**Hand-over note: visit to the air cargo terminal**

They move air cargo units (ULDs) with tugs and dollies, and can't staff the night shift. They want a driverless, battery-electric transporter that takes a unit from one roller deck, carries it through the hall and hands it to another deck.

**Load**
- 7,000 kg. Its centre of gravity may lie 150 mm off across and 250 mm off along the vehicle.
- Smallest base 1,562 × 1,534 mm. Large pallets come on the terminal's stiff, flat carriers.

**Hand-over**
- Their decks carry units at 508 mm (IATA AHM 911) and are powered right to the end, at 0.3 m/s. We dock end-on and must keep that pace.
- Up or down in 20 s at most.

**Travel**
- Underside of the load at most 430 mm above the floor, because of the door headers.
- Vehicle at most 2,250 mm wide and 3,100 mm long.
- At least 1.3 m/s laden. Ramps of 2%.
- It must also move sideways and turn on the spot.
- The concrete has dips of 5 mm. Keep 25 mm of ground clearance.
- Empty mass goal: 2,000 kg.

**Duty**
- Eight hours without charging, with 12 moves an hour, each 100 m laden and 100 m back empty.
- Their floor chargers are 48 V, 160 A, with contacts that rise from the floor.
- Batteries must come out without a crane.

**Safety**
- ISO 3691-4, with people detected all round and an emergency stop at every corner.

**Business**
- 30 vehicles a year.
- Build cost at most 90,000 euro each, with 10,000 euro for tooling in all.
- We are a steel fabricator. Our mill takes nothing longer than 700 mm, so the vehicle's frame can't be milled after welding.

# The design

**What seven tonnes does at the worst corner**

1. **Loads.** The payload weighs 68.7 kN. I estimate the vehicle at 2.3 t, so 91 kN stands on the floor. With wheel units 1,410 mm apart across and 1,760 mm along, the worst offset puts 0.389 × 68.7 = 26.7 kN of payload on one corner. With the vehicle's share that is 32 kN.

**Reaching 508 mm from a vehicle 385 mm high**

2. **Lift.** A scissor with 1,400 mm arms and 150 mm between its pins when down would need 72 kN × cot 6.15° = 670 kN of thrust. Hydraulic cylinders need synchronising and can leak onto the hall's floor. I choose four screw jacks, 680 × 1,510 mm apart. Their Tr 60 × 9 screws hold without power.
   - At the full offset one side bears 51 kN and one jack about 34 kN, against a rating of 50 kN.
   - Each side has one 46 N m gearmotor. Through 8:1 worms at 24% efficiency it lifts 2π × 46 × 8 × 0.24 / 0.009 = 61.7 kN.
   - A torque limiter before each jack slips at 37 N m, which is the jack's 50 kN.
   - The stroke of 142 mm takes the rollers from 378 to 520 mm.

3. **Travel off the jacks.** Driving on raised screws would put braking forces into the lift. Instead the table sinks until the load stands on steel covers at 385 mm, 7 mm above the rollers. Four guide posts therefore take the load's side forces during hand-over only.

4. **Moving the load.** Driving all the rollers would cost a chain and bearings for each. Eighteen idle rollers and two 130 mm polyurethane feed wheels do it.
   - The wheels pull 2 × 100 / 0.065 = 3.1 kN. Rolling asks about 2% of the load, 1.4 kN.
   - They stand 1 mm above the rollers, so that the load presses on them.
   - A stiff unit can bear on one pair of rollers, and at the full offset one of the two then takes 0.72 × 68.7 = 49.5 kN. Common ball-bearing rollers of this size carry 19.6 kN. These have needle bearings for 50 kN, and 30 mm axles of quenched and tempered 42CrMo4. 24.75 kN × 30.3 mm = 0.75 kN m bends an axle with 283 MPa, against 750; at 20 mm it would be about 950.

**Eight wheels on an uneven floor**

5. **Twin wheels.** One wheel a corner would carry 32 kN. At a 250 × 100 tyre's rating of 21.6 kN it would have to be 150 mm wide, and would need about 0.6 × 32,300 × 0.0375 = 730 N m to steer at rest. Twins carry 16 kN each and need about 480 N m. The steering gives 115 N m × 5 = 575 N m, about 560 after losses. Each twin has its own motor, so that the pair rolls round instead of scrubbing. All four units steer ±100°, which covers sideways travel and turning on the spot.

6. **Traction.** Each 3.6 N m motor drives a 25:1 wheel reducer and gives 85 N m.
   - Eight wheels pull 8 × 85 / 0.125 = 5.4 kN, and 13 kN at peak.
   - Rolling and a 2% ramp ask 3.6 kN. Starting at 0.3 m/s² adds 2.8 kN.
   - 115 rpm gives 1.5 m/s.

7. **Springs.** On a rigid frame a 5 mm dip would unload a corner. Each axle hangs at its nose on a spherical bearing. A roller at its tail runs in a slotted horn, so it can swing and rock but not yaw.
   - A coil of 80 N/mm carries the empty vehicle, and a polyurethane spring of 660 N/mm takes up the load.
   - At the wheel that is 740 × (264/122)² = 3.5 kN/mm. An even load sinks 5 mm and the worst corner 7.7 mm, of 9 mm available. The droop from empty is 6 mm.
   - Rocking ends on welded blocks. An evenly laden unit standing on one twin presses there with about 40 kN, and the worst corner with 58 kN.

**A frame that can't be milled**

8. **Plate frame.** Two 12.7 mm main beams run the full length. They are cut down to 198 mm in the middle, where the table's wings pass. If the load rests at the covers' inner ends, 26.7 kN × 472 mm = 12.6 kN m. Beside the slot for the battery's cables 67,000 mm³ are left, so that is 188 MPa, against 355 for a single load. Fatigue at the slot, the cut's corners and the welds has still to be worked out. Windows in the webs and the table grid save mass.

9. **True faces only on small pieces.** The slewing ring and ring gear sit on a milled carrier, bolted under the frame at three ears on shims. The gear mesh is set on the bench. The lift beams rest on nuts with spherical seats, and the guide housings float 2 mm before they are screwed down. No large welded face has to be milled.

10. **Plate instead of tooling.** The tooling sum and the price rule out press tools. Most of the pieces we make are laser-cut from a few stock thicknesses. Two patterns pay: the axle housing (120 a year), whose barrel, nose and tail would otherwise be a weldment, and the wheel hub (240 a year).

**Power, cables and people**

11. **Batteries.** I estimate 400 kJ a move. 96 moves take 10.7 kWh, and controls and brakes 2.4 kWh. Two packs of 51.2 V and 175 Ah hold 17.9 kWh. They lie under the table's wings and slide out sideways on acetal strips.

12. **Cables to wheels that turn.** Slip rings for eight motors would be costly. The cables rise through the steering hub and lie in a flat spiral 1.6 m long, which winds and unwinds. The feed motors' cables hang in a loop for the lift.

13. **Stopping.** Each cut corner holds a laser scanner and a stop button. Slots at 153 to 197 mm let the scan plane through the skirts and frame. A stop slows the vehicle at 1 m/s², so that the load doesn't slide on the covers. Then two separate channels cut torque and close the brakes.

**Making**
- Frame, table and forks: S355, laser-cut or sawn, and welded. Beds are drilled after welding, and fork bores and seats machined.
- Skirts and covers: 3 mm sheet, cut, folded where needed and powder coated.
- Axle housings and wheel hubs: ductile iron, sand cast and machined.
- Shafts, pins, posts and motor housings: turned, or sawn from bar and tube. Gears: hobbed.
- Pads and slide strips: acetal. Cable cores: printed.
- Bought: motors, reducers, jacks, slewing rings, tyres, springs, rollers, batteries, drives, scanners.

**Assembly and service**
1. Weld, drill and paint the frame. Fit cable trays, slide strips and grommets.
2. Build each wheel unit on the bench. Raise it into its well and fasten it with six bolts. It comes out the same way.
3. Fit lift motors, shafts, jacks and posts.
4. Fit control boxes, drives and cables.
5. Lower the table, with its rollers and feed drives, onto the nuts. Then fit the nuts' screws, guide housings and post caps from above.
6. Slide in the batteries. Fit scanners, buttons, skirts, covers and deck.

**Check against the brief**
- 7,000 kg, off centre: met for wheels, jacks and, fatigue apart, main beams once the load is in place, and for the rollers and their axles. Missed for the table's rails: if a raised unit bears on the pair of rollers 310 mm off the middle, the nearer jack on the heavy side takes 34.9 kN of it. At the slots for the wing beams that makes 34.9 kN × 370 mm = 12.9 kN m on two rails. Their upper halves and the grid have about 16,000 mm³ there, which alone would see some 810 MPa, against 355, and I can't count on the slots' welds for the rest. Stronger rails have to be worked out together with the parts around them, and add mass and cost. Missed for coming aboard too: a stiff unit can put most of its weight on the end rollers, 1,240 mm from the middle and outside the jacks at 755 mm. That can overload the rails, jacks and wheels at that end. It also pulls the table's other end up against the nuts' screws and takes weight off the vehicle's far wheels. With all of it there the vehicle would tip: 68.7 kN × 0.36 m = 24.7 kN m, against about 20 from its own weight. So a ledge on each terminal deck must move in under the raised table, carry its end while a unit crosses, and draw back before the table sinks, to be worked out with the terminal. The table's rest for it has to be worked out at the same time: the raised rails stand only 8 mm above the end skirt's rim, too little for a ledge to pass between.
- Bases: the smallest fits, as its 1,534 mm side spans the 856 mm between the covers. Large pallets overhang and depend on their carriers.
- 508 mm: met with an even load, at about 515 mm. To be tested at the full offset, where about 512 mm are left at the worst corner before the tyres squash and the table bends.
- Hand-over pace: 0.34 m/s against 0.3, met. The feed wheels' grip is to be tested. They sit 310 mm off the middle, so the shortest units must cross at the end nearer to them.
- Lift time: 142 / 9.4 = 15 s against 20, met.
- Load height: 385 mm against 430, met.
- Size: 2,007 × 2,765 mm over screw heads against 2,250 × 3,100, met.
- Speed 1.5 m/s against 1.3, ramps, sideways travel and turning: met by calculation.
- Dips: met with an even load. To be tested at the full offset: the worst corner keeps only about 1 mm of upward travel, and a 5 mm dip under a neighbouring wheel unit uses about that much. If the axle strikes its stop there, the polyurethane spring has to be stiffer. If the floor drops away under one twin beyond the rocking range, the other briefly carries about 23 kN under an even load and up to 32 kN at the worst corner. Its reducer is rated for 20 kN and its tyre for 21.6 kN. Such drops must be found by surveying the routes, and filled before a vehicle runs there.
- Ground clearance: met with an even load, at 35 mm on a level floor and about 30 mm in a dip. To be tested at the full offset, where about 31 and 27 mm are left before the tyres squash.
- Empty mass: missed. My estimate is about 2,310 kg, 15% over, and the stronger rails will add to it. I see no cheap way to save 310 kg, so I ask the terminal: what depends on the 2,000 kg, and may the vehicle exceed it?
- Eight hours: 13 of 17.9 kWh, to be tested.
- Charging at 48 V and 160 A: the contact plate is rated for both, but the 51.2 V packs need about 57 V to fill. I ask the terminal whether its chargers reach that. Batteries without a crane: met, but each weighs 100 kg and needs a low trolley.
- ISO 3691-4: scanners and stops are at all corners. Certification to be tested.
- Cost and tooling: not costed. Plate construction, only two patterns, one motor type for all wheels and idle rollers serve them. Quotes for the bought units and the patterns, and our own hours, have to be added up against the 90,000 and 10,000 euro.
- Weak spot: the top frame may sag 2.7 mm under the load (estimate). The cable cores end 5 mm below it, so its sag and stress have to be worked out for a stiff unit that bears on few points.

The model that follows still lacks the table's rest for the ledge and the stronger rails. I hold back its release until both are in, the sums and costs left open above are worked out, and the terminal has accepted the mass, answered on its chargers and agreed to build the ledges; the floor survey doesn't delay it.

design.py (build123d, millimetres) builds the pieces and their assembly, and ends with product, the parts list, where each made piece names the folder of its shop programs. Its other words: bodies: what moves as one, the first standing still; joins: how the copies of a body hold; joints: a tree, each at 0 in the pose drawn; stops: copies that meet at the end of a range; couples: gears, screws, belts and cables; rolls: how it runs on the floor; springs: their two ends; cables: drawn only; order: each copy with the way it comes from, and how far; show: about six seconds of the product at work; along: threaded on before the wire is fixed; carries: the load of its use; yearly: how many are made in a year; spec: the ratings, loads, sizes and flows of such a product; drives: what moves each axis; tools: tool points with their payload. Part 1 of 6:

FILE: design.py
"""Driverless transporter for air cargo units: four twin-wheel modules and a lifting roller table, 7,000 kg."""

from functools import cache
from math import acos, asin, atan2, cos, degrees, hypot, radians, sin, sqrt, tan

from build123d import *


T2, T3, T5, T6, T8, T10, T13, T19, T25 = 1.9, 3.04, 4.76, 6.35, 7.94, 9.53, 12.7, 19.05, 25.4  # stock sheet and plate
CLEAR = {3: 3.4, 4: 4.5, 5: 5.5, 6: 6.6, 8: 9, 10: 11, 12: 13.5, 16: 17.5}  # clearance holes, ISO 273
PITCH = {3: 0.5, 4: 0.7, 5: 0.8, 6: 1, 8: 1.25, 10: 1.5, 12: 1.75, 16: 2, 20: 2.5}  # coarse threads, ISO 261
BEND_R, THIN_BEND_R, THICK_BEND_R = 5, 2.5, 8  # inside radii on 3.04, on 1.9 and on thicker sheet
LEAD_IN, CENTRE_HOLE = 0.5, 4
CORNERS = [(-1, -1), (1, -1), (1, 1), (-1, 1)]
SIDES = (-1, 1)

# Skirt
HALF_W, HALF_L, HEIGHT, SKIRT_Z = 1000, 1375, 385, 40
CORNER_X, CORNER_ANGLE = 240, 35
CORNER_Y, CORNER_FACE = CORNER_X * tan(radians(CORNER_ANGLE)), CORNER_X / cos(radians(CORNER_ANGLE))
RIM_X, RIM_Y, RIM_CUT_X, RIM_CUT_ANGLE, SIDE_RIM_X = 900, 1305, 708, 30, 945  # inner edges of the rim
RIM_CUT_Y = RIM_Y - (RIM_X - RIM_CUT_X) * tan(radians(RIM_CUT_ANGLE))
RIM_NOTCH_X, RIM_NOTCH_DEEP = (295, 425), 12
SEAM, CORNER_SEAM = 2, 0.3
CORNER_RELIEF = 2  # where two folds meet
SLOT_Z, SLOT_X = (153, 197), 228  # the scanners look through these slots
SIDE_SLOT_Y = 500
SCANNER_GAP_Z, UPPER_GAP_U, LOWER_GAP_U, SCANNER_GAP_Y = (65, 222), 200, 226, 1115  # u runs along the cut corner
WINDOW, WINDOW_AT = (220, 42), (140, 312)
BUTTON_GAP, BUTTON_AT, BUTTON_SCREW_X = (88, 58), (168, 106), 33
MARKER, MARKER_AT, MARKER_SCREW_X, MARKER_LEAD_D = (80, 25), (68, 126), 29, 12
BLANK, BLANK_Z, BLANK_SCREW = 220, 223, (52, 91)
SKIRT_BOLT = (200, 218)
SIDE_SCREW_Y, SIDE_SCREW_Z, MIDDLE_SCREW_Y = (760, 1050), (100, 300), 475
SHIM_D, SHIM_T = 24, 3  # between the skirts and the welded frame, picked from 0 to 6 to suit
KNOB_AT, KNOB_HOLE = (510, 252), 80  # the isolator's knob lies sunk in the right side
TOW_AT = (88, 135)  # M16 for two towing eyes, behind each blanking plate
LUG, LUG_X, LUG_THREAD = (40, 92, 12), 720, 14  # holds the free end of the rail under the slot
LUG_SCREW = (LUG_X, HALF_L - T3 - LUG[0] / 2)
POCKET_X, POCKET_Y = 865, (575, 690)
WALL_WINDOW_Y, WALL_WINDOW_Z = (940, 990), (347, 366)  # in the wall between table and covers, which is also notched in line with each pocket
STAND, STAND_AT = (90, 97), (672, 1290)  # behind the scan slot
TIE_POST, TIE_POST_AT, TIE_SLOT, TIE_SLOT_Z = (30, 95, 8), (865, 1220), (12, 6), (62, 82)
EYE_AT = (935, sum(POCKET_Y) / 2)  # M20 for a DIN 580 lifting eye
LENS, LENS_ROOM, LAMP_BOARD, LAMP_SCREW_X, LAMP_PILOT, BOARD_T = (250, 62, 10), (200, 30, 5), (238, 40), 112, (2.3, 8.5), 1.6

# Covers; the load rides on them, so their screws are sunk
SINK_D, SINK_RELIEF = 11.2, 6  # ISO 10642 M5; the relief in the tapped hole lets the head draw the cover down
COVER_Z, COVER_X, COVER_SEAM_Y, WING_GAP_Y = HEIGHT - T3, 428, 777, 408
CORNER_COVER_SCREWS = [(453, 798), (460, 1285), (880, 798), (880, 1165)]
SIDE_COVER_SCREWS = [(453, 756), (880, 756), (453, 465), (925, 415)]
HATCH, HATCH_AT, HATCH_SCREWS, HATCH_GRIP, GRIP_Y, GRIP_PCD, GRIP_SINK_D = (103, 212), (642, 670), (80, 184), 28, 32, 64, 9  # ISO 10642 M4 round the finger hole
HATCH_RING, HATCH_RING_IN, GRIP_RING = (135, 226), (82, 160), (44, 78)

# Frame
FLOOR_Z = 45
FLOOR_TOP, FLOOR_SEAM_X, FLOOR_INSET = FLOOR_Z + T5, 410, 4
BEAM_X, BEAM_LOW_Y, BEAM_NOTCH = 420, 415, 55
WELL_X = BEAM_X + T13
TOP_Z, TOP_INSET, TOP_WING, SOCKET_ROOM = COVER_Z - T8, 8.5, (912, 440), 30
HATCH_WINDOW, TOP_WINDOW_X, TOP_WINDOWS_Y = (572, 555, 760, 785), (480, 845), [(845, 1015), (1075, 1255)]  # no cover spans more than 190
SILL_X, SILL_Y, BATTERY_DOOR = HALF_W - T3 - SHIM_T - T10, 1105, (445, 245)
END_WEB_Y, END_GAP_Z, END_HAND_HOLE = HALF_L - T3 - T10, (80, 200), 150
WEB_Y, WEB_TOP, OUTER_WEB_X, WEB_WINDOW = (567, 1160), 232, 850, (250, 110)
WEB_SLOT, SIDE_SLOT, SIDE_SLOT_X = (300, 46), (110, 46), 250
DRAIN_D, DRAIN_X, DRAIN_Y = 16, 220, (535, 1200)
CARRIER_Z, SEAT_Y, SEAT_HOLE, SEAT_NOTCH = 300, (558, 1170), 360, (30, 205)
CARRIER_TOP = CARRIER_Z + T19
SEAT_Z = CARRIER_TOP + T3  # the shims between them are picked to level the module
SEAT_TOP = SEAT_Z + T19
BED_TOP, POST_BED_TOP = SKIRT_Z + T13, FLOOR_TOP + T25  # the beds of jacks and lift motors are let into the floor, to leave the screws their length
WELL_D, BED_Y, JACK_BED_X, MOTOR_BED, POST_BED_W, BED_RIB_TOP, SHAFT_HOLE = 540, (-90, 115), 260, (170, 150), 114.3, 145, 44  # a rib stands at either end of the beds
BED_PLAY = 0.5  # a bed is pushed into one corner of its opening in the floor; the welds close the gap at the other two edges
CORNER_POST_U, CORNER_POST_Z, BUTTON_HOLE = (20, 222), 150, 46
CABLE_Z, WELL_CABLE_AT, WELL_CABLE_D, SEAT_SLOT, SEAT_SLOT_Y = 188, (477, 1095), 60, (76, 60), 1100
BATTERY_SLOT, BATTERY_SLOT_Y, PACK_CABLE_AT, PACK_CABLE_D, MONITOR_Y = (70, 38), 430, (528, 160), 50, -480
SHELF_X, SHELF_Y, SHELF_TOP, CLEAT, CLEAT_X, CLEAT_SCREW_Y = 408, 510, 136, (24, 42, 48), (-350, -175, 0, 175, 350), 544  # they carry the left pack's leads over the lift's shafts
CORNER_CABLE_AT, CORNER_CABLE_D = (1190, 105), 30
LAMP_CLIP, LAMP_CLIP_X, LAMP_CLIP_Z, LAMP_CLIP_SCREW = (6.6, 10, 2.4), 800, (170, 280), 10  # on the outer well web, behind the scanner's back
GROMMET_WALL, GROMMET_LIP = 3, (1.5, 3)

# Steering
STEER_X, STEER_Y, STEER_RANGE, STEER_STOP = 705, 880, 100, 105
SLEW_BORE, SLEW_OD, SLEW_H, SLEW_TRACK, SLEW_PCD, SLEW_SCREWS = 160, 295, 35, 227.5, (184, 270), 8
CARRIER_BORE, CARRIER_RECESS, CARRIER_EAR, EAR_ANGLES, EAR_BOLTS = 232, 3, (76, 223), (90, 200, 340), (203, 20)
CARRIER_SHIM = (36, 72)
SLEW_Z, FORK_TOP = CARRIER_Z + CARRIER_RECESS - SLEW_H, 259
FORK_Z, FORK_W, FORK_NOSE, FORK_TAIL, FORK_BORE = FORK_TOP - T19, 236, (176, 258), (140, 232), 140
HUB_D, HUB_BORE, HUB_PILOT_H, HUB_NECK, HUB_NECK_Z = 216, 124, 5, 150, (322, 334)
HUB_SEAT_D, HUB_SEAT_Z = HUB_D + 2, FORK_TOP - 1  # faced after welding
MODULE, RING_TEETH, PINION_TEETH, BACKLASH, RING_PCD = 4, 90, 18, 0.3, 324
PINION_Y = MODULE * (RING_TEETH + PINION_TEETH) / 2
PINION_Z, PINION_HUB, PINION_BORE, PINION_SCREW_Z = (261, 276, 297), 44, 20, 268.5
RING_BORE, PINION_KEY, PINION_KEY_DEEP, PINION_KEYWAY = SLEW_OD + 0.1, (6, 6, 28), 3.5, PINION_BORE / 2 + 2.8  # DIN 6885
STEER_MOTOR_D, STEER_MOTOR_Z, STEER_PILOT, STEER_PCD, STEER_KEY_Z = 80, (62, 155), 56, 68, 279
STOP_PIN, STOP_PIN_HOLE, FORK_STOP_ANGLE = (19.05, 57), 19.25, 18
PINION_GUARD, PINION_GUARD_LEG, KEY_HOLE = (43, 18, 38), (31, 66, 20), 8  # half width, half back, height; its legs' reach beside and under the ring gear, and height there
PINION_ANGLE = 180 / PINION_TEETH
SEAT_STOP_ANGLE = STEER_STOP + FORK_STOP_ANGLE + degrees(2 * asin(STOP_PIN[0] / 2 / PINION_Y))
CODE_RING_D, READER, READER_Y, READER_SCREW = 200, (44, 38, 16), -120, (15, -8)
# Each module's cables lie side by side, as a band, in a spiral 1.6 m long between a core and a tray's rim; it winds and unwinds like a clock spring
WHEEL_CORE_D, STEER_CABLE_D = 8, 12  # each wheel's four cables lie two by two, on either side of the steering's
LOOP_LANE, LOOP_Z, BAND = WHEEL_CORE_D + STEER_CABLE_D / 2, SEAT_TOP + T8 + WHEEL_CORE_D, (4 * WHEEL_CORE_D + STEER_CABLE_D, 2 * WHEEL_CORE_D)
LOOP_START, LOOP_TURN, LOOP_BEND = 7, 50, 3 * STEER_CABLE_D
LOOP_TRAY, LOOP_TRAY_Y, LOOP_TRAY_NOTCH, LOOP_TRAY_SCREWS = (524, 164), -22, (150, 180), [(-70, -225), (70, -225), (0, 228)]
LOOP_RIM_R, LOOP_RIM_H, LOOP_GAP, LOOP_GAP_ANGLE = 258, 23, 36, 24  # the band leaves through the rim's gap
LOOP_CORE, LOOP_CORE_WINDOW_Y, LOOP_CORE_SCREW_X, LOOP_CORE_GRIP, LOOP_CORE_THREAD = (156, 35), 54, 68.5, 12, 10  # core and clamp turn clear of the laden top frame
CLAMP, CLAMP_Z, CLAMP_SCREW_X, CLAMP_GRIP = (72, 2 * LOOP_START, 27), 8, 29, 21

# Swing axle. Its nose hangs on a spherical bearing and its tail's roller runs in the fork's horn, so that it springs up and
# down and also rocks about its length, and the twins share their load. From empty, a wheel rises 9 and droops 6; laden, it has risen 5.
WHEEL_D, AXLE_Z, PIVOT_Y, SPRING_Y, SWING, PENDULUM = 250, 125, 122, -142, (-4.2, 2.8), 3
BARREL_D, FLANGE_D, FLANGE_X, AXLE_END, CORE_D, MOTOR_SEAT_D, MOTOR_SEAT_X = 156, 176, (92, 104), 124, 130, 136, 64
NOSE_R, NOSE_X, NOSE_FACE_Y, NOSE_ROOT_R, TAIL, TAIL_STOCK, TAIL_Z, TAIL_HOLE, DRAFT, CAST_R = 32, 18, 90, 24, (122, 202), 3, (-19, 20), 28, 3, 6
PLUG_BOSS_D, PLUG_BOSS_Z, PLUG_HOLE, PLUG_SCREW_X, PLUG_THREAD, REDUCER_THREAD = 80, 84, 50, 32, 11, 19
PIN_D, PIN_OVER, PIN_PLAY, BALL, RACE, RACE_SHOULDER = 25, (13, 2), 0.2, (35.5, 29.5, 29), (42, 16), 37  # ISO 12240-1 GE 25 HO
BORE_CLIP_T, BORE_CLIP_SLOT, BORE_CLIP_GROOVE = 1.75, 1.85, 44.5  # DIN 472
KEEPER, KEEPER_Z, KEEPER_PLAY, KEEPER_HOLES = (52, 23), 8.5, 0.25, [(s * 16, 20) for s in SIDES]
PIVOT_SPACER, NOSE_FACE_X = (32, 2), 13.6  # the spacers keep the cheeks clear of the nose at any rocking
CHEEK_X, CHEEK_R, CHEEK_Y, CHEEK_FACE = BALL[2] / 2 + PIVOT_SPACER[1] + PIN_PLAY, 26, 165, (1, 40)  # the inner faces are milled after welding: how deep, how high
CHEEK_OUTSIDE = CHEEK_X - CHEEK_FACE[0] + T19
# The rocking ends where a lug beside a wheel meets a block under the fork plate: at 3 degrees empty and 2 laden. A laden module on one twin presses there with 40 kN.
ROCK_LUG_X, ROCK_LUG_Y, ROCK_LUG_H, ROCK_STOP_X, ROCK_STOP_Y, FORK_SHOULDER_Y = (90, 123), (30, 89), 72, (86, 116), 75.5, 100
FOLLOWER, FOLLOWER_STUD, FOLLOWER_PLAIN, FOLLOWER_PITCH = (52, 24, 0.8), (20, 40.4), 19, 1.5  # NUKR 52
HORN_W, HORN_Y, HORN_Z, HORN_PLAY, HORN_SLOT_TOP = 112, -205, 90, 0.2, 180
COIL, COIL_FREE, SPRING_D, SPRING_BORE, SPRING_FREE, SPRING_RECESS = (108, 12), 122, 70, 36, 90, (110, 17.5)
SPRING_SEAT_D, SLEEVE_D, SLEEVE_BORE, SPRING_WASHER = 82, (34, 20), 13, (50, 8)
COIL_L = FORK_Z - AXLE_Z - SPRING_RECESS[1]


def under_spring_seat(swing, z, reach):
    """How far under the spring's seat the tail's face at z lies when swung, that far beyond the sleeve's axis."""
    rise = -(PIVOT_Y - SPRING_Y + reach) * tan(radians(swing)) + z / cos(radians(swing))
    return round(FORK_Z - T8 - AXLE_Z - rise, 1)


SLEEVE_STEP, SLEEVE_L = under_spring_seat(SWING[0], SPRING_RECESS[1], SLEEVE_D[0] / 2), under_spring_seat(SWING[1], TAIL_Z[0], SPRING_WASHER[0] / 2)

# Traction: stations along the axle from its middle
ENCODER_X, BRAKE_FACE, REAR_BEARING, STACK_X, FRONT_BEARING, MOTOR_FACE = 2.5, 66, 68, 89, 124, 134
BEARING, SEAL = (20, 42, 12), (20, 35, 7)  # 6004; DIN 3760
BRAKE_D, BRAKE_L, BRAKE_PCD, BRAKE_FLANGE, BRAKE_HUB, ENCODER_FLANGE = 103, 49.8, 90, 7, (30, 20), (100, 2)
BRAKE_BACK = BRAKE_FACE - BRAKE_L
STATOR_D, STATOR_BORE, STACK_L, WINDING, ROTOR_BORE, AIR_GAP, MAGNET_OVER = 115, 70, 25, (107, 74, 6.5), 40, 0.6, 2
WINDING_ROOM, SHIELD_D, SHIELD_PILOT, LEAD_NOTCH = 110, 122, (60, 11), (16, 44, 22)  # the notch: how wide, from which radius, how deep
WAVE, SHIELD_PLAY, O_RING, O_GROOVE = (35, 41.6, 0.5, 2), 0.2, (55, 2.5), (56, 138, 141.3)  # the O-ring is squeezed 20%
WAVE_FREE = 4  # the wave washer is drawn at its working height, where it presses with 75 N
SEAL_X = FRONT_BEARING + BEARING[2] + WAVE[3]
SHAFT_X, SHAFT_D, SHAFT_COLLAR, KEY_X = (4, 18, 146, 171), (12, 14, 26), (44, 3), (49, 158)
ROTOR_KEY, ROTOR_KEY_DEEP = (5, 5, 16), 3  # DIN 6885
REDUCER_RATIO, REDUCER_PCD, REDUCER_D, REDUCER_X, SUN_D, OUTPUT_D, OUTPUT_X = 25, 156, 136, (146, 196), 24, 96, 181
WHEEL_X, WEB_X, RIM_D, RIM_BORE, DISH_D, WHEEL_PILOT, WHEEL_PCD, TREAD_EDGE = (130, 230), (204, 218), 210, 186, 180, 50, 76, 6
BAND_PRESS = 0.08  # the tread's steel band comes 0.3 under the rim's size and is drawn as pressed on

# Lift
STROKE, OVERRUN, JACK_Y, POST_X = 142, 3, 755, 130  # raised and laden, the rollers pass the 508 of IATA AHM 911
JACK_FOOT, JACK_D, JACK_H, JACK_HOLES = (140, 160, 13), 130, 92, [(x, y) for x in (-20, 55) for y in (-68, 68)]
WORM_X, WORM_H, WORM_D, WORM_L, WORM_RATIO = -48, 52, 20, (55, 85), 8
SCREW_D, SCREW_LEAD, SCREW_JOURNAL, SCREW_TOP, SCREW_CHAMFER = 60, 9, 50, 355, 2  # the whole nut is on the thread at the top of the stroke
# The lift beam rests on a ring that slides under it and rocks in the nut's spherical top; two screws in rubber bushes only keep the nut from turning
NUT, NUT_SEAT, NUT_EAR, NUT_GAP, NUT_SCREW_Y, NUT_BUSH = (80, 45), (64, 22, 90), (30, 38), 2, 58, (25, 34, 4, 16)  # the seat's bore, height and sphere
SAFETY_NUT, WEAR_GAP, NUT_FLATS, NUT_DOG = 13, 2, 70, 8
LIFT_BOX, LIFT_FOOT, LIFT_MOTOR, LIFT_STUB, LIFT_HOLES = (110, 110, 104), (150, 130, 12), (110, 225), 105, (128, 104)
LIFT_PLUG_AT = (-70, 40, 96)  # a socket on either side
LIMITER, LIMITER_HUB_Y, SHAFT_GRIP = (58, 45), (74, 108), 27  # each shaft end reaches that far into its tube
TUBE_D, TUBE_WALL, TUBE_Y, TUBE_SOCKET, CROSS_PIN, CROSS_PIN_AT = 31.75, 6.35, (156, JACK_Y - WORM_L[1] + SHAFT_GRIP), (20.2, 35), (6, 30), 14  # the sockets' play takes up the frame's flexing
POST_D, POST_PLAY, POST_COLLAR, COLLAR_H, POST_SPIGOT, POST_CAP_D, POST_THREAD, POST_SCREW_ROOM = 40, 0.2, 60, 62, (25, 8), 52, 26, 38
GUIDE, GUIDE_FLANGE, GUIDE_PCD, GUIDE_BUSH, GUIDE_SLEEVE_D, GUIDE_STOP = (70, 106), (116, 12), 94, (44, 30), 60, 64  # the bush lies in rubber, and follows a post that leans
GUIDE_FLOAT, GUIDE_WASHER = 2, (8.4, 21, 4)  # each housing finds its post before it is screwed down
GUIDE_SCREW_HOLE, GUIDE_PRESS = 8 + 2 * GUIDE_FLOAT, 0.08
SWITCH_AT, SWITCH_BRACKET, SWITCH_SLOT, SWITCH_D, SWITCH_ENDS = (215, -648), (50, 60, 296), (24.5, 12.5), 12, (-45, 10)  # the slots set each switch 6 up or down
FLAG, FLAG_TAB, SWITCH_GAP, SWITCH_TRIP = (25, 68), 19, 2, 1  # the tab's edge reaches a switch's axis that far beyond the stroke

# Table
DECK_TOP, TABLE_X, TABLE_Y, WING_X, WING_Y = 362, 405, 1298, 885, 395
ROLLER_X, WING_ROLLER_X, ROLLER_PITCH, ROLLER, ROLLER_TOP = 340, 825, 310, (100, 55), 378
ROLLER_ROWS = [k * ROLLER_PITCH for k in (-4, -3, -2, -1, 2, 3, 4)]
ROLLER_Z, ROLLER_GAP, GRID_GAP = ROLLER_TOP - ROLLER[0] / 2, (61, 84), (61, 96)
DECK_SEAM_Y, RECESS_Y, LEDGE_Y = 830, (40, 490), 105
DECK_SCREW_X, DECK_SCREW_Y, WING_SCREWS = (217, 392), (535, 940, 1284), [(422, 100), (725, 100), (868, 230), (422, 354), (725, 354)]
HAND_HOLE, HAND_HOLE_Y, WING_HOLE, WING_HOLE_AT = (102, 45), 1135, (70, 60), (655, 255)
DECK_WINDOW, DECK_WINDOW_Y, DECK_SLOT, DECK_SLOT_Y, DECK_HOLE, SCREW_PAIR = (105, 85), -390, (32, 14), -20, 14, 20
DECK_PLUG, DECK_PLUG_HEAD, DECK_PLUG_Y = (24, 14), (28, 18, 1), (762, 1215)
PAD, PAD_X, SMALL_PAD, SMALL_PAD_AT, PAD_SLOPE, PAD_THREAD = (100, 45, 14), 520, (50, 32, 14), (205, -812), 3, 11
FEED_Y, FEED_WHEEL_D, FEED_GAP_Y, GUARD, SENSOR, SENSOR_Y = ROLLER_PITCH, 130, 118, (510, 46, 45), (50, 44, 14), 75
FEED_Z, DECK_Z = ROLLER_TOP + 1 - FEED_WHEEL_D / 2, DECK_TOP - T3  # the soft feed wheels stand 1 above the steel rollers
GRID_Z, RAIL_H, RAIL_GAP, GRID_WINDOW_X, GRID_BAR, WING_WINDOW = DECK_Z - T8, 100, 71, 285, 50, (440, 705, 360)
RAIL_Z = GRID_Z - RAIL_H
LIFT_BEAM_Z, LIFT_BEAM_W, LIFT_BEAM_HOLE, LIFT_BEAM_WINDOWS = RAIL_Z - T19, 176, 66, ((100, 100), (70, 100), 240)
SWITCH_Z = [LIFT_BEAM_Z - FLAG[1] - FLOOR_TOP + z for z in (-SWITCH_TRIP, FLAG_TAB + STROKE + SWITCH_TRIP)]
WING_BEAM_Y, TIE_Y, SLOT_PLAY, RIB_X, RIB_NOTCH, ROLLER_PLAY = 385, (555, 1292), 0.3, 265, (110, 22), 1
BEAM_LOW_Z = RAIL_Z - OVERRUN  # the wing beams land on the main beams
AXLE_D, AXLE_HEAD, CLIP_T, CLIP_SLOT, CLIP_GROOVE, CLIP_EDGE = 30, (36, 4), 1.5, 1.6, 28.6, 3  # DIN 471; one roller can have to bear 49.5 kN
FEED_BOX_X, FEED_BOX, FEED_PILOT, FEED_PCD, FEED_BOX_THREAD, FEED_STUB = 178, (80, 162), (60, 3), 70, 13, (20, 40)  # a right-angle planetary gearbox of size 80
FEED_MOTOR_L, FEED_TILT, FEED_SOCKET_X = 215, 10, 16  # the motor dips under the table's ledge
COUPLING, COUPLING_CHAIN, COUPLING_SCREW_AT = (45, 36, 7), (69, 33, 62, 7), 17  # a hub, and the gap between the two; the chain, and a sprocket
FEED_SHAFT_D, FEED_SHAFT_X = 25.4, (FEED_BOX_X + FEED_STUB[1] + COUPLING[2], 423)
FEED_KEY, COUPLING_KEY, FEED_KEY_DEEP, FEED_HOLE, SPACER_D = (6.35, 6.35, 40), (6.35, 6.35, 32), 3.6, 40, 34  # keys ASME B17.1
COUPLING_KEY_X, STUB_KEY_X = FEED_SHAFT_X[0] + COUPLING[1] / 2 + 1, FEED_BOX_X + FEED_STUB[1] - COUPLING[1] / 2
OVAL, OVAL_PITCH, OVAL_HOLE, OVAL_RING = (95.2, 71, 11, 17.5), 76.2, 8.7, (34, 31)  # FLCTE, 1 inch
FEED_BRACKET_Y, FEED_SCREW_Z, FEED_SCREW_HOLE, FEED_SCREW_THREAD = (-55, WING_BEAM_Y - FEED_Y), 20, 13, 22  # the wide holes let the gearbox be lined up
GUARD_SCREW_Z, GUARD_THREAD, GUARD_NOTCH = 330, 12, (101, 10)

# Electrics
SCANNER_AT, SCANNER_Z, SCANNER_W, SCANNER_BACK, SCANNER_H = (938, 1170), 62, 102, 55, (52, 104, 152)
SCANNER_BRACKET, SCANNER_SCREWS, SCANNER_FOOT_SCREWS = (90, 90, 70), (60, 28), (56, -5)
BATTERY, BATTERY_FOOT, BATTERY_DOG, BATTERY_PLUG, BATTERY_HANDLE, HANDLE_AT = (460, 740, 175), (870, 4), (30, 22, 10), (45, 110, 40), (40, 120, 16), (200, 45)
BATTERY_X, BATTERY_RAIL_Y, BATTERY_RAIL_W, STRIP = WELL_X + BATTERY[0] / 2, 420, 34, (548, 32)
BATTERY_Z, BATTERY_GUIDE_L, BATTERY_PLAY, GUIDE_WINDOW = FLOOR_TOP + T10 + T5, 500, 1.5, 15
BATTERY_SCREW_X, CATCH_X, STRIP_SCREW_X, STRIP_SINK = 410, 470, (BATTERY_GUIDE_L - 410, 530), 0.5  # from the main beam
ISOLATOR_CASE, ISOLATOR_AT, KNOB, ISOLATOR_OUT_Y = (160, 115, 120), (888, 210), (50, 49), (455, 475)
BOX_Y, BOX, BOX_LIP, LID_OVER, BUFFER, BUFFER_AT, LID_SCREWS = 310, (390, 390, 150), 22, 15, (25, 20), (330, 350), (414, 300)
PACK_D, PILOT_D, PILOT_LANE, LAMP_CABLE_D = 17, 5, 12, 4
BOX_Z, ENTRY, ENTRY_HOLE, ENTRY_HOLES, LANE = FLOOR_TOP + BUFFER[1], (340, 30), 17.5, 16, 20
STATION_X, STATION_Y, DEVICE, EAR, SOCKET, LOOM_SOCKET, PILOT_SOCKET = 100, 100, (130, 120, 50), (18, 2), (18, 5), 26, 10
STOP_BOARD, STOP_BOARD_SCREWS, BOARD_STATION, BOARD_HOLE, STANDOFF_L = (140, 90), (130, 80), 2, 3.2, 10
CLINCH_HOLE, STANDOFF_HOLE = 5.4, 4.2
HEAT_PLATE, HEAT_PLATE_Y, HEAT_PLATE_SCREWS = (800, 260), 1020, (410, 220)
TWIN_DRIVE, TWIN_DRIVE_X, SERVO_DRIVE, SERVO_DRIVE_X = (200, 150, 60), 305, (160, 70, 60), (45, 135)
LINK, LINK_Y, LINK_SOCKET_Z, LINK_SCREW_X, LINK_THREAD = (740, 40, 30), -55, 20, 345, 12
END_DEVICE, END_DEVICE_AT, CORNER_BOX = (150, 70, 100), (305, 1255), (44, 60, 24)
CHARGER, CHARGER_AT, CHARGER_PAD = (150, 70, 60), (0, 1275), (140, 60)
ANTENNA, ANTENNA_AT, RESCUE, RESCUE_AT = (40, 30, 230), (-45, 1340), (44, 40, 100), (45, 1338)  # behind the blanking plates

# Sockets on the top of each unit, or along a drive link's front, by what is plugged in
SOCKETS = {
    "Navigation computer": {"far scan": (-50, 40), "far bus": (-30, 40), "supply": (10, 40), "near bus": (10, -40), "near scan": (30, -40), "controller": (-10, 0), "radio": (50, 0)},
    "Safety controller": {"far module": (-10, 40), "supply": (30, 40), "near module": (50, -40), "computer": (-10, -40), "board": (50, 20)},
    "Radio": {"near antenna": (-50, -40), "far antenna": (50, 40), "computer": (-30, 0)},
    "Stop board": {"contactors A": (-50, 28), "far A": (-30, 28), "near A": (-30, -28), "contactors B": (10, 28), "far B": (30, 28), "near B": (30, -28), "controller": (0, -28)},
    "Distributor": {"near": (-10, -40), "computer": (10, -40), "controller": (30, -40), "far": (10, 40), "A": (30, 40), "B": (50, 40), "supply": (50, 0)},
    "Converter": {"in": (50, 40), "out": (-50, 0)},
    "Contactor": {"A": (-50, -40), "B": (10, -40), "brakes A": (-30, -40), "brakes B": (-10, -40), "converter": (50, -40), "in +": (10, 10), "in -": (10, 30), "charge +": (-50, 40), "charge -": (-30, 40)},
    "Bus bar": {"near +": (-50, -40), "near -": (-30, -40), "far +": (30, 40), "far -": (50, 40)},
    "Twin drive": {"inner": (75, 30), "outer": (75, -30)},
    "Servo drive": {"first": (20, 0), "second": (55, 0)},
    "Lift drive": {"motor": (20, 0)},
    "Safety module": {"safe": (-45, 0), "scan": (-20, 0)},
    "Braking resistor": {"link": (45, 10)},
    "Charging contacts": {"+": (-20, 0), "-": (20, 0)},
    "Rescue socket": {"pendant": (0, 0)},
}
LINK_SOCKETS = {  # x in the vehicle
    "near": {"left pack": -290, "+": -271, "-": -252, "24 V": -233, "bus": -80, "A": 60, "B": 80, "low": 175, "high": 195, "right pack": 290},
    "far": {"bus": -244, "24 V": -78, "+": -58, "-": -38, "A": 224, "B": 244},
}
LINK_BACK_X, MODULE_BACK_X = {"rescue": 90, "resistor": 208}, (30, 50)


def quartered(*points):
    """Each point and its images in the other three quadrants."""
    return list(dict.fromkeys((sx * x, sy * y) for x, y in points for sx, sy in CORNERS))


def grid(size, at=(0, 0)):
    """The corners of a rectangle of that size about a point."""
    return [(at[0] + x, at[1] + y) for x, y in quartered((size[0] / 2, size[1] / 2))]


def polar(r, angle, at=(0, 0)):
    return at[0] + r * cos(radians(angle)), at[1] + r * sin(radians(angle))


def bolt_circle(d, count, start=0, at=(0, 0)):
    return [polar(d / 2, start + k * 360 / count, at) for k in range(count)]


def cut_corner(inset):
    """Both ends of the cut corner's face, that far inside the skirt."""
    return [(HALF_W - CORNER_X - inset * tan(radians(CORNER_ANGLE / 2)), HALF_L - inset),
            (HALF_W - inset, HALF_L - CORNER_Y - inset * tan(radians(45 - CORNER_ANGLE / 2)))]


def mirrored(points):
    """An outline from its half on the +y side."""
    return [*points, *((x, -y) for x, y in reversed(points))]


SLEW_INNER_HOLES, SLEW_OUTER_HOLES = (bolt_circle(d, SLEW_SCREWS, 180 / SLEW_SCREWS) for d in SLEW_PCD)
RING_HOLES = bolt_circle(RING_PCD, 4, 45)
STEER_MOTOR_HOLES = bolt_circle(STEER_PCD, 4, 45)
FORK_STOPS = [polar(PINION_Y, 90 + s * FORK_STOP_ANGLE) for s in SIDES]
SEAT_STOPS = [polar(PINION_Y, 90 + s * SEAT_STOP_ANGLE) for s in SIDES]
READER_HOLES = [(s * READER_SCREW[0], READER_SCREW[1]) for s in SIDES]
EAR_HOLES = [polar(s * EAR_BOLTS[1], angle + 90, polar(EAR_BOLTS[0], angle)) for angle in EAR_ANGLES for s in SIDES]
CLAMP_HOLES, LOOP_CORE_HOLES = ([(s * x, 0) for s in SIDES] for x in (CLAMP_SCREW_X, LOOP_CORE_SCREW_X))
REDUCER_HOLES, WHEEL_HOLES, BRAKE_HOLES = bolt_circle(REDUCER_PCD, 6), bolt_circle(WHEEL_PCD, 6), bolt_circle(BRAKE_PCD, 3, 30)
GUIDE_HOLES, NUT_HOLES = bolt_circle(GUIDE_PCD, 4, 45), [(0, s * NUT_SCREW_Y) for s in SIDES]
FEED_BOX_HOLES, FEED_BRACKET_HOLES = (bolt_circle(FEED_PCD, 4, 45 + tilt) for tilt in (0, FEED_TILT))
FEED_SCREWS = [(s * (FEED_BOX_X + T19 / 2), FEED_Z + k * FEED_SCREW_Z) for s in SIDES for k in SIDES]
GRIP_HOLES = bolt_circle(GRIP_PCD, 4)
BLANK_HOLES = quartered(BLANK_SCREW, BLANK_SCREW[::-1])
STATIONS = quartered((STATION_X, STATION_Y))
SHAFT_LINE_X, SHAFT_LINE_Z = ROLLER_X + WORM_X, BED_TOP + WORM_H
SWITCH_FOOT_HOLES = [(s * 13, 38) for s in SIDES]
DRIVES_AT = [(s * TWIN_DRIVE_X, TWIN_DRIVE) for s in SIDES] + [(s * x, SERVO_DRIVE) for x in SERVO_DRIVE_X for s in SIDES]
DECK_ROW = [0, *(s * x for x in DECK_SCREW_X for s in SIDES)]
END_DECK_SCREWS = [(x, DECK_SCREW_Y[1] + s * SCREW_PAIR / 2) for x in DECK_ROW[1:] for s in SIDES] + [(x, DECK_SCREW_Y[2]) for x in DECK_ROW[:3]]
CENTRE_DECK_SCREWS = [(x, s * SCREW_PAIR / 2 - DECK_SCREW_Y[0]) for x in DECK_ROW[:3] for s in SIDES] + [(x, -DECK_SCREW_Y[0]) for x in DECK_ROW[3:]] + [(x, 0) for x in DECK_ROW[1:]]
SHORT_DECK_SCREWS = [(x, DECK_SCREW_Y[0]) for x in DECK_ROW] + [(s * DECK_SCREW_X[1], DECK_SEAM_Y - 20) for s in SIDES]
WING_DECK_SCREWS = [(x, s * y) for x, y in WING_SCREWS for s in SIDES]
ROLLERS_AT = [(s * ROLLER_X, y) for s in SIDES for y in ROLLER_ROWS] + quartered((WING_ROLLER_X, ROLLER_PITCH))
RAILS_X = [s * (ROLLER_X + k * (RAIL_GAP + T10) / 2) for s in SIDES for k in SIDES]
WING_RAILS_X = [s * (WING_ROLLER_X + k * (RAIL_GAP + T10) / 2) for s in SIDES for k in SIDES]
RAIL_OUTSIDE = RAIL_GAP / 2 + T10


def ear_holes(size, at=(0, 0), across=False):
    """The two screw holes of a cased device."""
    reach = size[0] / 2 + EAR[0] - 8
    return [(at[0] + s * reach * (not across), at[1] + s * reach * across) for s in SIDES]


def pad_holes(size, at=(0, 0)):
    return [(at[0] + s * size[0] / 4, at[1]) for s in SIDES]


def sensor_holes(at=(0, 0)):
    return [(at[0] + s * (SENSOR[0] / 2 - 6), at[1]) for s in SIDES]


def scanner_foot_holes():
    across, ahead = SCANNER_FOOT_SCREWS
    return [polar(s * across / 2, -45, polar(ahead, 45, SCANNER_AT)) for s in SIDES]


# ---------------------------------------------------------------- sketching helpers


def holes(points, d):
    with Locations(*points):
        Circle(d / 2, mode=Mode.SUBTRACT)


def windows(points, size, r):
    with Locations(*points):
        RectangleRounded(size[0], size[1], r, mode=Mode.SUBTRACT)


def slots(points, size):
    with Locations(*points):
        SlotOverall(size[0], size[1], mode=Mode.SUBTRACT)


def span(x0, y0, x1, y1, r=0, mode=Mode.ADD):
    """A rectangle between two corners."""
    with Locations(((x0 + x1) / 2, (y0 + y1) / 2)):
        if r:
            RectangleRounded(abs(x1 - x0), abs(y1 - y0), r, mode=mode)
        else:
            Rectangle(abs(x1 - x0), abs(y1 - y0), mode=mode)


def outline(points, mode=Mode.ADD):
    turning = sum(a[0] * b[1] - a[1] * b[0] for a, b in zip(points, [*points[1:], points[0]]))
    Polygon(*(points if turning > 0 else points[::-1]), align=None, mode=mode)


def rod(d, z0, z1, at=((0, 0),), mode=Mode.ADD):
    """Round bars, or bores, along z."""
    with Locations(*[(x, y, (z0 + z1) / 2) for x, y in at]):
        Cylinder(d / 2, abs(z1 - z0), mode=mode)


def bore(d, z0, z1, at=((0, 0),)):
    rod(d, z0, z1, at, Mode.SUBTRACT)


def countersink(d, z, way, angle, at=((0, 0),)):
    """Cones that are d across at z and point up (1) or down (-1)."""
    with Locations(*[Plane((x, y, z), z_dir=(0, 0, way)) for x, y in at]):
        Cone(d / 2, 0, d / 2 / tan(radians(angle / 2)), align=(Align.CENTER, Align.CENTER, Align.MIN), mode=Mode.SUBTRACT)


def block(x0, y0, z0, x1, y1, z1, mode=Mode.ADD):
    with Locations(((x0 + x1) / 2, (y0 + y1) / 2, (z0 + z1) / 2)):
        Box(abs(x1 - x0), abs(y1 - y0), abs(z1 - z0), mode=mode)


def sockets(plane, points, d=SOCKET[0]):
    """The collars of a bought unit's sockets."""
    with Locations(plane):
        rod(d, 0, SOCKET[1], points)


def rims(part, *circles):
    """The round edges (diameter, z) of a piece that is turned about z."""
    return [e for e in part.edges().filter_by(GeomType.CIRCLE) for d, z in circles
            if abs(2 * e.radius - d) < 1e-3 and (e.arc_center - Vector(0, 0, z)).length < 1e-3]


def folded(path, t, r, plane):
    """Section of a sheet whose middle follows the path, with bends of inside radius r."""
    points = [Vector(p) for p in path]
    lefts = [Vector(0, 0, 1).cross(b - a).normalized() for a, b in zip(points, points[1:])]
    mitres = [lefts[0], *((a + b) / (1 + a.dot(b)) for a, b in zip(lefts, lefts[1:])), lefts[-1]]
    with BuildSketch(plane) as section:
        outline([tuple(p + m * t / 2)[:2] for p, m in zip(points, mitres)] + [tuple(p - m * t / 2)[:2] for p, m in zip(points, mitres)][::-1])
        for k in range(1, len(points) - 1):
            turn = 1 if lefts[k - 1].cross(lefts[k]).Z > 0 else -1
            for side, radius in ((turn, r), (-turn, r + t)):
                fillet(section.vertices().sort_by_distance(points[k] + mitres[k] * side * t / 2)[0], radius)
    return section.sketch


def toothed(teeth, z):
    """Outline of a spur gear, 20 degree involute, with a tooth on +x."""
    pitch = MODULE * teeth / 2
    base, tip, root = pitch * cos(radians(20)), pitch + MODULE, pitch - 1.25 * MODULE
    involute = lambda r: degrees(tan(acos(base / r)) - acos(base / r))
    half_gap = lambda r: degrees((radians(90) * MODULE + BACKLASH) / 2 / pitch) - involute(pitch) + involute(max(r, base))
    flank = lambda r, s: polar(r, s * half_gap(r))
    low = max(base, root)
    with BuildSketch(mode=Mode.PRIVATE) as gap:
        with BuildLine():
            for s in SIDES:
                if root < low:
                    Line(flank(root, s), flank(low, s))
                ThreePointArc(flank(low, s), flank((3 * low + pitch) / 4, s), flank(pitch, s))
                ThreePointArc(flank(pitch, s), flank((pitch + tip) / 2, s), flank(tip + 0.5, s))
            ThreePointArc(flank(root, -1), (root, 0), flank(root, 1))
            Line(flank(tip + 0.5, -1), flank(tip + 0.5, 1))
        make_face()
        fillet(gap.vertices().group_by(Axis.X)[0], (0.48 if root < low else 0.4) * MODULE)
    with BuildSketch(Plane.XY.offset(z)) as gear:
        Circle(tip)
        with PolarLocations(0, teeth, 180 / teeth):
            add(gap.sketch, mode=Mode.SUBTRACT)
    return gear.sketch


def key_seat(d, z, key, depth):
    """Outline of a key's seat in a shaft along z, on its floor; it opens to +x."""
    with BuildSketch(Plane((d / 2 - depth, 0, z), x_dir=(0, 0, 1), z_dir=(1, 0, 0))) as seat:
        SlotOverall(key[2], key[0])
    return seat.sketch


# ---------------------------------------------------------------- frame


def room_for_jack_bed(sx, sy):
    span(sx * (JACK_BED_X - BED_PLAY), sy * (JACK_Y + BED_Y[0]), sx * BEAM_X, sy * (JACK_Y + BED_Y[1] + BED_PLAY), mode=Mode.SUBTRACT)


@cache
def make_centre_floor():
    with BuildPart() as floor:
        with BuildSketch():
            Rectangle(2 * FLOOR_SEAM_X, 2 * (HALF_L - FLOOR_INSET))
            for corner in CORNERS:
                room_for_jack_bed(*corner)
            windows([(s * (SHAFT_LINE_X - BED_PLAY / 2), BED_PLAY / 2) for s in SIDES], (MOTOR_BED[0] + BED_PLAY, MOTOR_BED[1] + BED_PLAY), 8)
            holes(quartered((POST_X, JACK_Y)), POST_SCREW_ROOM)
            holes([(SWITCH_AT[0] + x, SWITCH_AT[1] + y) for x, y in SWITCH_FOOT_HOLES], 6)
            windows([CHARGER_AT], (CHARGER_PAD[0] + 2, CHARGER_PAD[1] + 2), 4)
            for s in SIDES:
                holes(grid(BUFFER_AT, (0, s * BOX_Y)), 6)
                holes(grid(HEAT_PLATE_SCREWS, (0, s * HEAT_PLATE_Y)), 5)
                holes([p for size, (x, y) in ((ANTENNA, ANTENNA_AT), (RESCUE, RESCUE_AT)) for p in ear_holes(size, (s * x, s * y))], 4)
            holes([p for at in quartered(END_DEVICE_AT) for p in ear_holes(END_DEVICE, at)] + ear_holes(CHARGER, CHARGER_AT), 4)
            holes(quartered((0, JACK_Y), *((DRAIN_X, y) for y in (JACK_Y, *DRAIN_Y))), DRAIN_D)
        extrude(amount=T6)
    return floor.part


@cache
def make_side_floor():
    with BuildPart() as floor:
        with BuildSketch():
            outline(mirrored([(FLOOR_SEAM_X, HALF_L - FLOOR_INSET), *cut_corner(FLOOR_INSET)]))
            span(SILL_X + T10, -HALF_L, HALF_W, HALF_L, mode=Mode.SUBTRACT)
            holes([(STEER_X, s * STEER_Y) for s in SIDES], WELL_D)
            for s in SIDES:
                room_for_jack_bed(1, s)
            holes([(x, s * y) for x, y in (*scanner_foot_holes(), LUG_SCREW) for s in SIDES], CLEAR[6])
        extrude(amount=T5)
    return floor.part


@cache
def make_main_beam():
    with BuildPart() as beam:
        with BuildSketch():
            span(-END_WEB_Y, FLOOR_TOP, END_WEB_Y, TOP_Z)
            span(-BEAM_LOW_Y, BEAM_LOW_Z, BEAM_LOW_Y, HEIGHT + 30, 10, Mode.SUBTRACT)  # the table's wing passes here
            for s in SIDES:
                span(s * (END_WEB_Y - BEAM_NOTCH), SLOT_Z[0], s * (HALF_L + 10), SLOT_Z[1], 8, Mode.SUBTRACT)  # for the scan plane
                span(s * POCKET_Y[0], WALL_WINDOW_Z[0], s * POCKET_Y[1], HEIGHT, 5, Mode.SUBTRACT)
                span(s * WALL_WINDOW_Y[0], WALL_WINDOW_Z[0], s * WALL_WINDOW_Y[1], WALL_WINDOW_Z[1], 5, Mode.SUBTRACT)
                holes([(s * WELL_CABLE_AT[1], CABLE_Z)], WELL_CABLE_D)
                holes([(s * CORNER_CABLE_AT[0], CORNER_CABLE_AT[1])], CORNER_CABLE_D)
            slots([(BATTERY_SLOT_Y, CABLE_Z)], BATTERY_SLOT)
            holes([PACK_CABLE_AT], PACK_CABLE_D)
            holes([(MONITOR_Y, CABLE_Z)], CORNER_CABLE_D)
        extrude(amount=T13)
    return beam.part


@cache
def make_centre_web():
    with BuildPart() as web:
        with BuildSketch():
            span(-BEAM_X, FLOOR_TOP, BEAM_X, WEB_TOP)
            holes([(s * SHAFT_LINE_X, SHAFT_LINE_Z) for s in SIDES], SHAFT_HOLE)
            slots([(0, CABLE_Z)], WEB_SLOT)
            slots([(s * SIDE_SLOT_X, CABLE_Z) for s in SIDES], SIDE_SLOT)
        extrude(amount=T10)
    return web.part


@cache
def make_bed_rib():
    """Two of them keep an end's jacks upright, and tie them to the posts at the upper stop."""
    with BuildPart() as rib:
        with BuildSketch():
            span(-BEAM_X, FLOOR_TOP, BEAM_X, BED_RIB_TOP)
            holes([(s * SHAFT_LINE_X, SHAFT_LINE_Z) for s in SIDES], SHAFT_HOLE)
            holes([(s * DRAIN_X, FLOOR_TOP) for s in SIDES], DRAIN_D)
        extrude(amount=T10)
    return rib.part


@cache
def make_lead_shelf():
    with BuildPart() as shelf:
        with BuildSketch() as plan:
            span(-SHELF_X, SHELF_Y, SHELF_X, WEB_Y[0] - T10 / 2)
            fillet(plan.vertices().group_by(Axis.Y)[0], 5)
            holes([(x, CLEAT_SCREW_Y) for x in CLEAT_X], 5)
        extrude(amount=T5)
    return shelf.part


@cache
def make_battery_rail():
    """Drawn from the main beam's face, as is the strip on it; the guide beside it is drawn about its middle."""
    with BuildPart() as rail:
        with BuildSketch():
            span(0, -BATTERY_RAIL_W / 2, SILL_X - WELL_X, BATTERY_RAIL_W / 2)
            holes([(BATTERY_SCREW_X, 0)], 8)
            holes([(x, 0) for x in STRIP_SCREW_X], 5)
        extrude(amount=T10)
    return rail.part


@cache
def make_slide_strip():
    with BuildPart() as strip:
        with BuildSketch():
            span(0, -STRIP[1] / 2, STRIP[0], STRIP[1] / 2, 3)
            holes([(BATTERY_SCREW_X, 0)], CLEAR[8])
            holes([(x, 0) for x in STRIP_SCREW_X], CLEAR[5])
        extrude(amount=T5)
        countersink(SINK_D + 2 * STRIP_SINK, T5, -1, 90, [(x, 0) for x in STRIP_SCREW_X])
    return strip.part


GUIDE_LIP_Z = BATTERY_Z + BATTERY_FOOT[1] + BATTERY_DOG[2] + BATTERY_PLAY - FLOOR_TOP


@cache
def make_battery_guide():
    """Its lip holds the dog on the battery's foot down; a screw in the lip stops the dog before the battery leaves."""
    leg, lip, middle = (BATTERY_RAIL_W + T5) / 2, GUIDE_LIP_Z + T5 / 2, BATTERY_GUIDE_L / 2
    with BuildPart() as guide:
        extrude(folded([(leg, 0), (leg, lip), (-STRIP[1] / 2, lip)], T5, THICK_BEND_R, Plane.YZ), amount=middle, both=True)
        for d, x in ((GUIDE_WINDOW, BATTERY_SCREW_X), (8, CATCH_X)):
            bore(d, GUIDE_LIP_Z, GUIDE_LIP_Z + T5, [(s * (x - middle), 0) for s in SIDES])
    return guide.part


@cache
def make_inner_well_web():
    with BuildPart() as web:
        with BuildSketch():
            span(WELL_X, FLOOR_TOP, SILL_X, SEAT_Z)
            windows([(STEER_X, (FLOOR_TOP + SEAT_Z) / 2)], WEB_WINDOW, 40)
            holes(ear_holes(ISOLATOR_CASE, ISOLATOR_AT, True), 4)
        extrude(amount=T10)
    return web.part


@cache
def make_outer_well_web():
    with BuildPart() as web:
        with BuildSketch():
            span(WELL_X, FLOOR_TOP, OUTER_WEB_X, SEAT_Z)
            windows([((WELL_X + OUTER_WEB_X) / 2, SEAT_Z - WEB_WINDOW[1] + 10)], WEB_WINDOW, 40)
            holes([(LAMP_CLIP_X + LAMP_CLIP_SCREW, z) for z in LAMP_CLIP_Z], 4)
        extrude(amount=T10)
    return web.part


@cache
def make_sill():
    with BuildPart() as sill:
        with BuildSketch():
            span(-SILL_Y, FLOOR_TOP, SILL_Y, TOP_Z)
            span(-BATTERY_DOOR[0], 0, *BATTERY_DOOR, 10, Mode.SUBTRACT)  # the battery slides out here
            for s in SIDES:
                span(s * SIDE_SLOT_Y, SLOT_Z[0], s * (SILL_Y + 20), SLOT_Z[1], 8, Mode.SUBTRACT)
                span(s * POCKET_Y[0], SEAT_TOP, s * POCKET_Y[1], HEIGHT, 5, Mode.SUBTRACT)
                holes([(s * y, z) for y in (MIDDLE_SCREW_Y, *SIDE_SCREW_Y) for z in SIDE_SCREW_Z], 6)
            holes([KNOB_AT], KNOB_HOLE)
        extrude(amount=T10)
    return sill.part


@cache
def make_end_web():
    with BuildPart() as web:
        with BuildSketch():
            span(-WELL_X, FLOOR_TOP, WELL_X, TOP_Z)
            for s in SIDES:
                span(s * SLOT_X, END_GAP_Z[0], s * (WELL_X + 20), END_GAP_Z[1], 8, Mode.SUBTRACT)
                holes([(s * SKIRT_BOLT[0], SKIRT_BOLT[1])], 8)
                holes([(s * TOW_AT[0], TOW_AT[1])], 16)
            holes([(0, BLANK_Z)], END_HAND_HOLE)
            holes([(x, BLANK_Z + z) for x, z in BLANK_HOLES], 6)
        extrude(amount=T10)
    return web.part

@cache
def make_seat():
    """Drawn about the steering axis, with +y toward the vehicle's middle."""
    local = lambda x, y: (x - STEER_X, STEER_Y - y)
    with BuildPart() as seat:
        with BuildSketch():
            span(*local(WELL_X, SEAT_Y[0]), *local(SILL_X, SEAT_Y[1]))
            holes([(0, 0)], SEAT_HOLE)
            span(-SEAT_NOTCH[0] / 2, 0, SEAT_NOTCH[0] / 2, -SEAT_NOTCH[1], 10, Mode.SUBTRACT)  # for the angle reader's cable
            with Locations(local(WELL_CABLE_AT[0], SEAT_SLOT_Y)):
                SlotOverall(*SEAT_SLOT, rotation=90, mode=Mode.SUBTRACT)
            holes(EAR_HOLES, CLEAR[12])
            holes(SEAT_STOPS, STOP_PIN_HOLE)
            holes(LOOP_TRAY_SCREWS, 5)
            holes([local(*EYE_AT)], 20)
        extrude(amount=T19)
    return seat.part


@cache
def make_pocket():
    side, deep = (POCKET_Y[1] - POCKET_Y[0] + T5) / 2, SILL_X - POCKET_X
    with BuildPart() as pocket:
        extrude(folded([(deep, -side), (-T5 / 2, -side), (-T5 / 2, side), (deep, side)], T5, THICK_BEND_R, Plane.XY), amount=TOP_Z - SEAT_TOP)
    return pocket.part


@cache
def make_top_frame():
    (x0, y0, x1, y1), screws = HATCH_WINDOW, mirrored(CORNER_COVER_SCREWS + SIDE_COVER_SCREWS)
    with BuildPart() as top:
        with BuildSketch():
            outline(mirrored([(BEAM_X, HALF_L - TOP_INSET), *cut_corner(TOP_INSET)]))
            span(0, -TOP_WING[1], TOP_WING[0], TOP_WING[1], 10, Mode.SUBTRACT)
            for s in SIDES:
                span(x0, s * y0, x1, s * y1, 6, Mode.SUBTRACT)
                for start, end in TOP_WINDOWS_Y:
                    span(TOP_WINDOW_X[0], s * start, TOP_WINDOW_X[1], s * end, 30, Mode.SUBTRACT)
                holes([(STEER_X + x, s * (STEER_Y - y)) for x, y in EAR_HOLES[-2:]], SOCKET_ROOM)
                span(POCKET_X, s * POCKET_Y[0], HALF_W + 20, s * POCKET_Y[1], THICK_BEND_R, Mode.SUBTRACT)
            holes(screws, 5)
        extrude(amount=T8)
        countersink(SINK_RELIEF, T8, -1, 90, screws)
    return top.part


@cache
def make_jack_bed():
    """Drawn about the jack's screw."""
    with BuildPart() as bed:
        with BuildSketch():
            span(JACK_BED_X - ROLLER_X, BED_Y[0], BEAM_X - ROLLER_X, BED_Y[1])
            holes(JACK_HOLES, 12)
        extrude(amount=T13)
    return bed.part


@cache
def make_post_bed():
    """Drawn about its post."""
    floor = T25 - POST_SPIGOT[1] - 1
    with BuildPart() as bed:
        with BuildSketch():
            span(-POST_BED_W / 2, BED_Y[0], POST_BED_W / 2, BED_Y[1])
            holes([(0, 0)], CLEAR[16])
        extrude(amount=T25)
        bore(POST_SPIGOT[0], floor, T25)
        countersink(POST_SPIGOT[0], floor, -1, 118)  # the drill's point
    return bed.part


@cache
def make_motor_bed():
    with BuildPart() as bed:
        with BuildSketch():
            RectangleRounded(*MOTOR_BED, 8)
            holes(grid(LIFT_HOLES), 10)
        extrude(amount=T13)
    return bed.part


@cache
def make_corner_post():
    with BuildPart() as post:
        with BuildSketch():
            span(CORNER_POST_U[0], FLOOR_TOP, CORNER_POST_U[1], CORNER_POST_Z)
            holes([BUTTON_AT], BUTTON_HOLE)
            holes([MARKER_AT], MARKER_LEAD_D)
            holes([(BUTTON_AT[0] + s * BUTTON_SCREW_X, BUTTON_AT[1]) for s in SIDES], 4)
            holes([(MARKER_AT[0] + s * MARKER_SCREW_X, MARKER_AT[1]) for s in SIDES], 4)
        extrude(amount=T5)
    return post.part


@cache
def make_plug_stand():
    with BuildPart() as stand:
        with BuildSketch():
            Rectangle(*STAND)
            holes(ear_holes(CORNER_BOX), 4)
        extrude(amount=T5)
    return stand.part


@cache
def make_tie_post():
    """The cables of the scanner and the stop button are tied to it."""
    width, high, cut = TIE_POST
    with BuildPart() as post:
        with BuildSketch():
            outline([(-width / 2, 0), (width / 2, 0), (width / 2, high - cut), (width / 2 - cut, high), (-width / 2, high)])
            slots([(0, z) for z in TIE_SLOT_Z], TIE_SLOT)
        extrude(amount=T5)
    return post.part


# ---------------------------------------------------------------- skirts and covers

END_FACE = Plane((0, HALF_L, 0), x_dir=(1, 0, 0), z_dir=(0, -1, 0))
CORNER_PLANE = Plane((*cut_corner(0)[0], 0), x_dir=(*polar(1, -CORNER_ANGLE), 0), z_dir=(*polar(-1, 90 - CORNER_ANGLE), 0))
SIDE_FACE = Plane((HALF_W, 0, 0), x_dir=(0, -1, 0), z_dir=(-1, 0, 0))
EDGE_R = BEND_R + T3


def top_bend(face, start):
    """Section of the bend between a skirt's face and its rim."""
    with BuildSketch(Plane(face.from_local_coords((start, HEIGHT - EDGE_R, EDGE_R)), x_dir=-face.z_dir, z_dir=face.x_dir)) as section:
        Circle(EDGE_R)
        Circle(BEND_R, mode=Mode.SUBTRACT)
        span(0, 0, EDGE_R, EDGE_R, mode=Mode.INTERSECT)
    return section.sketch


@cache
def make_end_skirt():
    """A pan: the rim, with five faces folded down from it."""
    near, far = tan(radians(CORNER_ANGLE / 2)), tan(radians(45 - CORNER_ANGLE / 2))  # mitres at the two corners
    face_x, side_y, top = HALF_W - CORNER_X, HALF_L - CORNER_Y, HEIGHT - EDGE_R
    relief, near_end, far_end = T3 + CORNER_SEAM, EDGE_R * near + CORNER_RELIEF, EDGE_R * far + CORNER_RELIEF
    with BuildPart() as skirt:
        with BuildSketch(Plane.XY.offset(COVER_Z)):
            outline([(0, RIM_Y), (0, HALF_L - EDGE_R), *cut_corner(EDGE_R), (HALF_W - EDGE_R, POCKET_Y[1]), (RIM_X, POCKET_Y[1]), (RIM_X, RIM_CUT_Y), (RIM_CUT_X, RIM_Y)])
            span(RIM_NOTCH_X[0], RIM_Y - 10, RIM_NOTCH_X[1], RIM_Y + RIM_NOTCH_DEEP, 3, Mode.SUBTRACT)
            holes(cut_corner(EDGE_R), 2 * CORNER_RELIEF)
        extrude(amount=T3)
        for face, start, end in ((END_FACE, 0, face_x - near_end), (CORNER_PLANE, near_end, CORNER_FACE - far_end), (SIDE_FACE, far_end - side_y, -POCKET_Y[1])):
            extrude(top_bend(face, start), amount=end - start)
        with BuildSketch(END_FACE):
            span(0, SKIRT_Z, face_x - relief * near, top)
            span(SLOT_X, SLOT_Z[0], HALF_W, SLOT_Z[1], mode=Mode.SUBTRACT)
            windows([(0, BLANK_Z)], (BLANK + 1, BLANK + 1), 3)
            holes([SKIRT_BOLT], CLEAR[8])
        extrude(amount=T3)
        with BuildSketch(CORNER_PLANE):
            span(relief * near, SLOT_Z[1], CORNER_FACE - relief * far, top)
            span(UPPER_GAP_U, 0, CORNER_FACE, SCANNER_GAP_Z[1], mode=Mode.SUBTRACT)
            slots([WINDOW_AT], WINDOW)
        extrude(amount=T3)
        with BuildSketch(SIDE_FACE):
            span(relief * far - side_y, SLOT_Z[1], -POCKET_Y[1], top)
            span(-side_y, 0, -SCANNER_GAP_Y, SCANNER_GAP_Z[1], mode=Mode.SUBTRACT)
            holes([(-y, SIDE_SCREW_Z[1]) for y in SIDE_SCREW_Y], CLEAR[6])
        extrude(amount=T3)
        mirror(about=Plane.YZ)
    return skirt.part
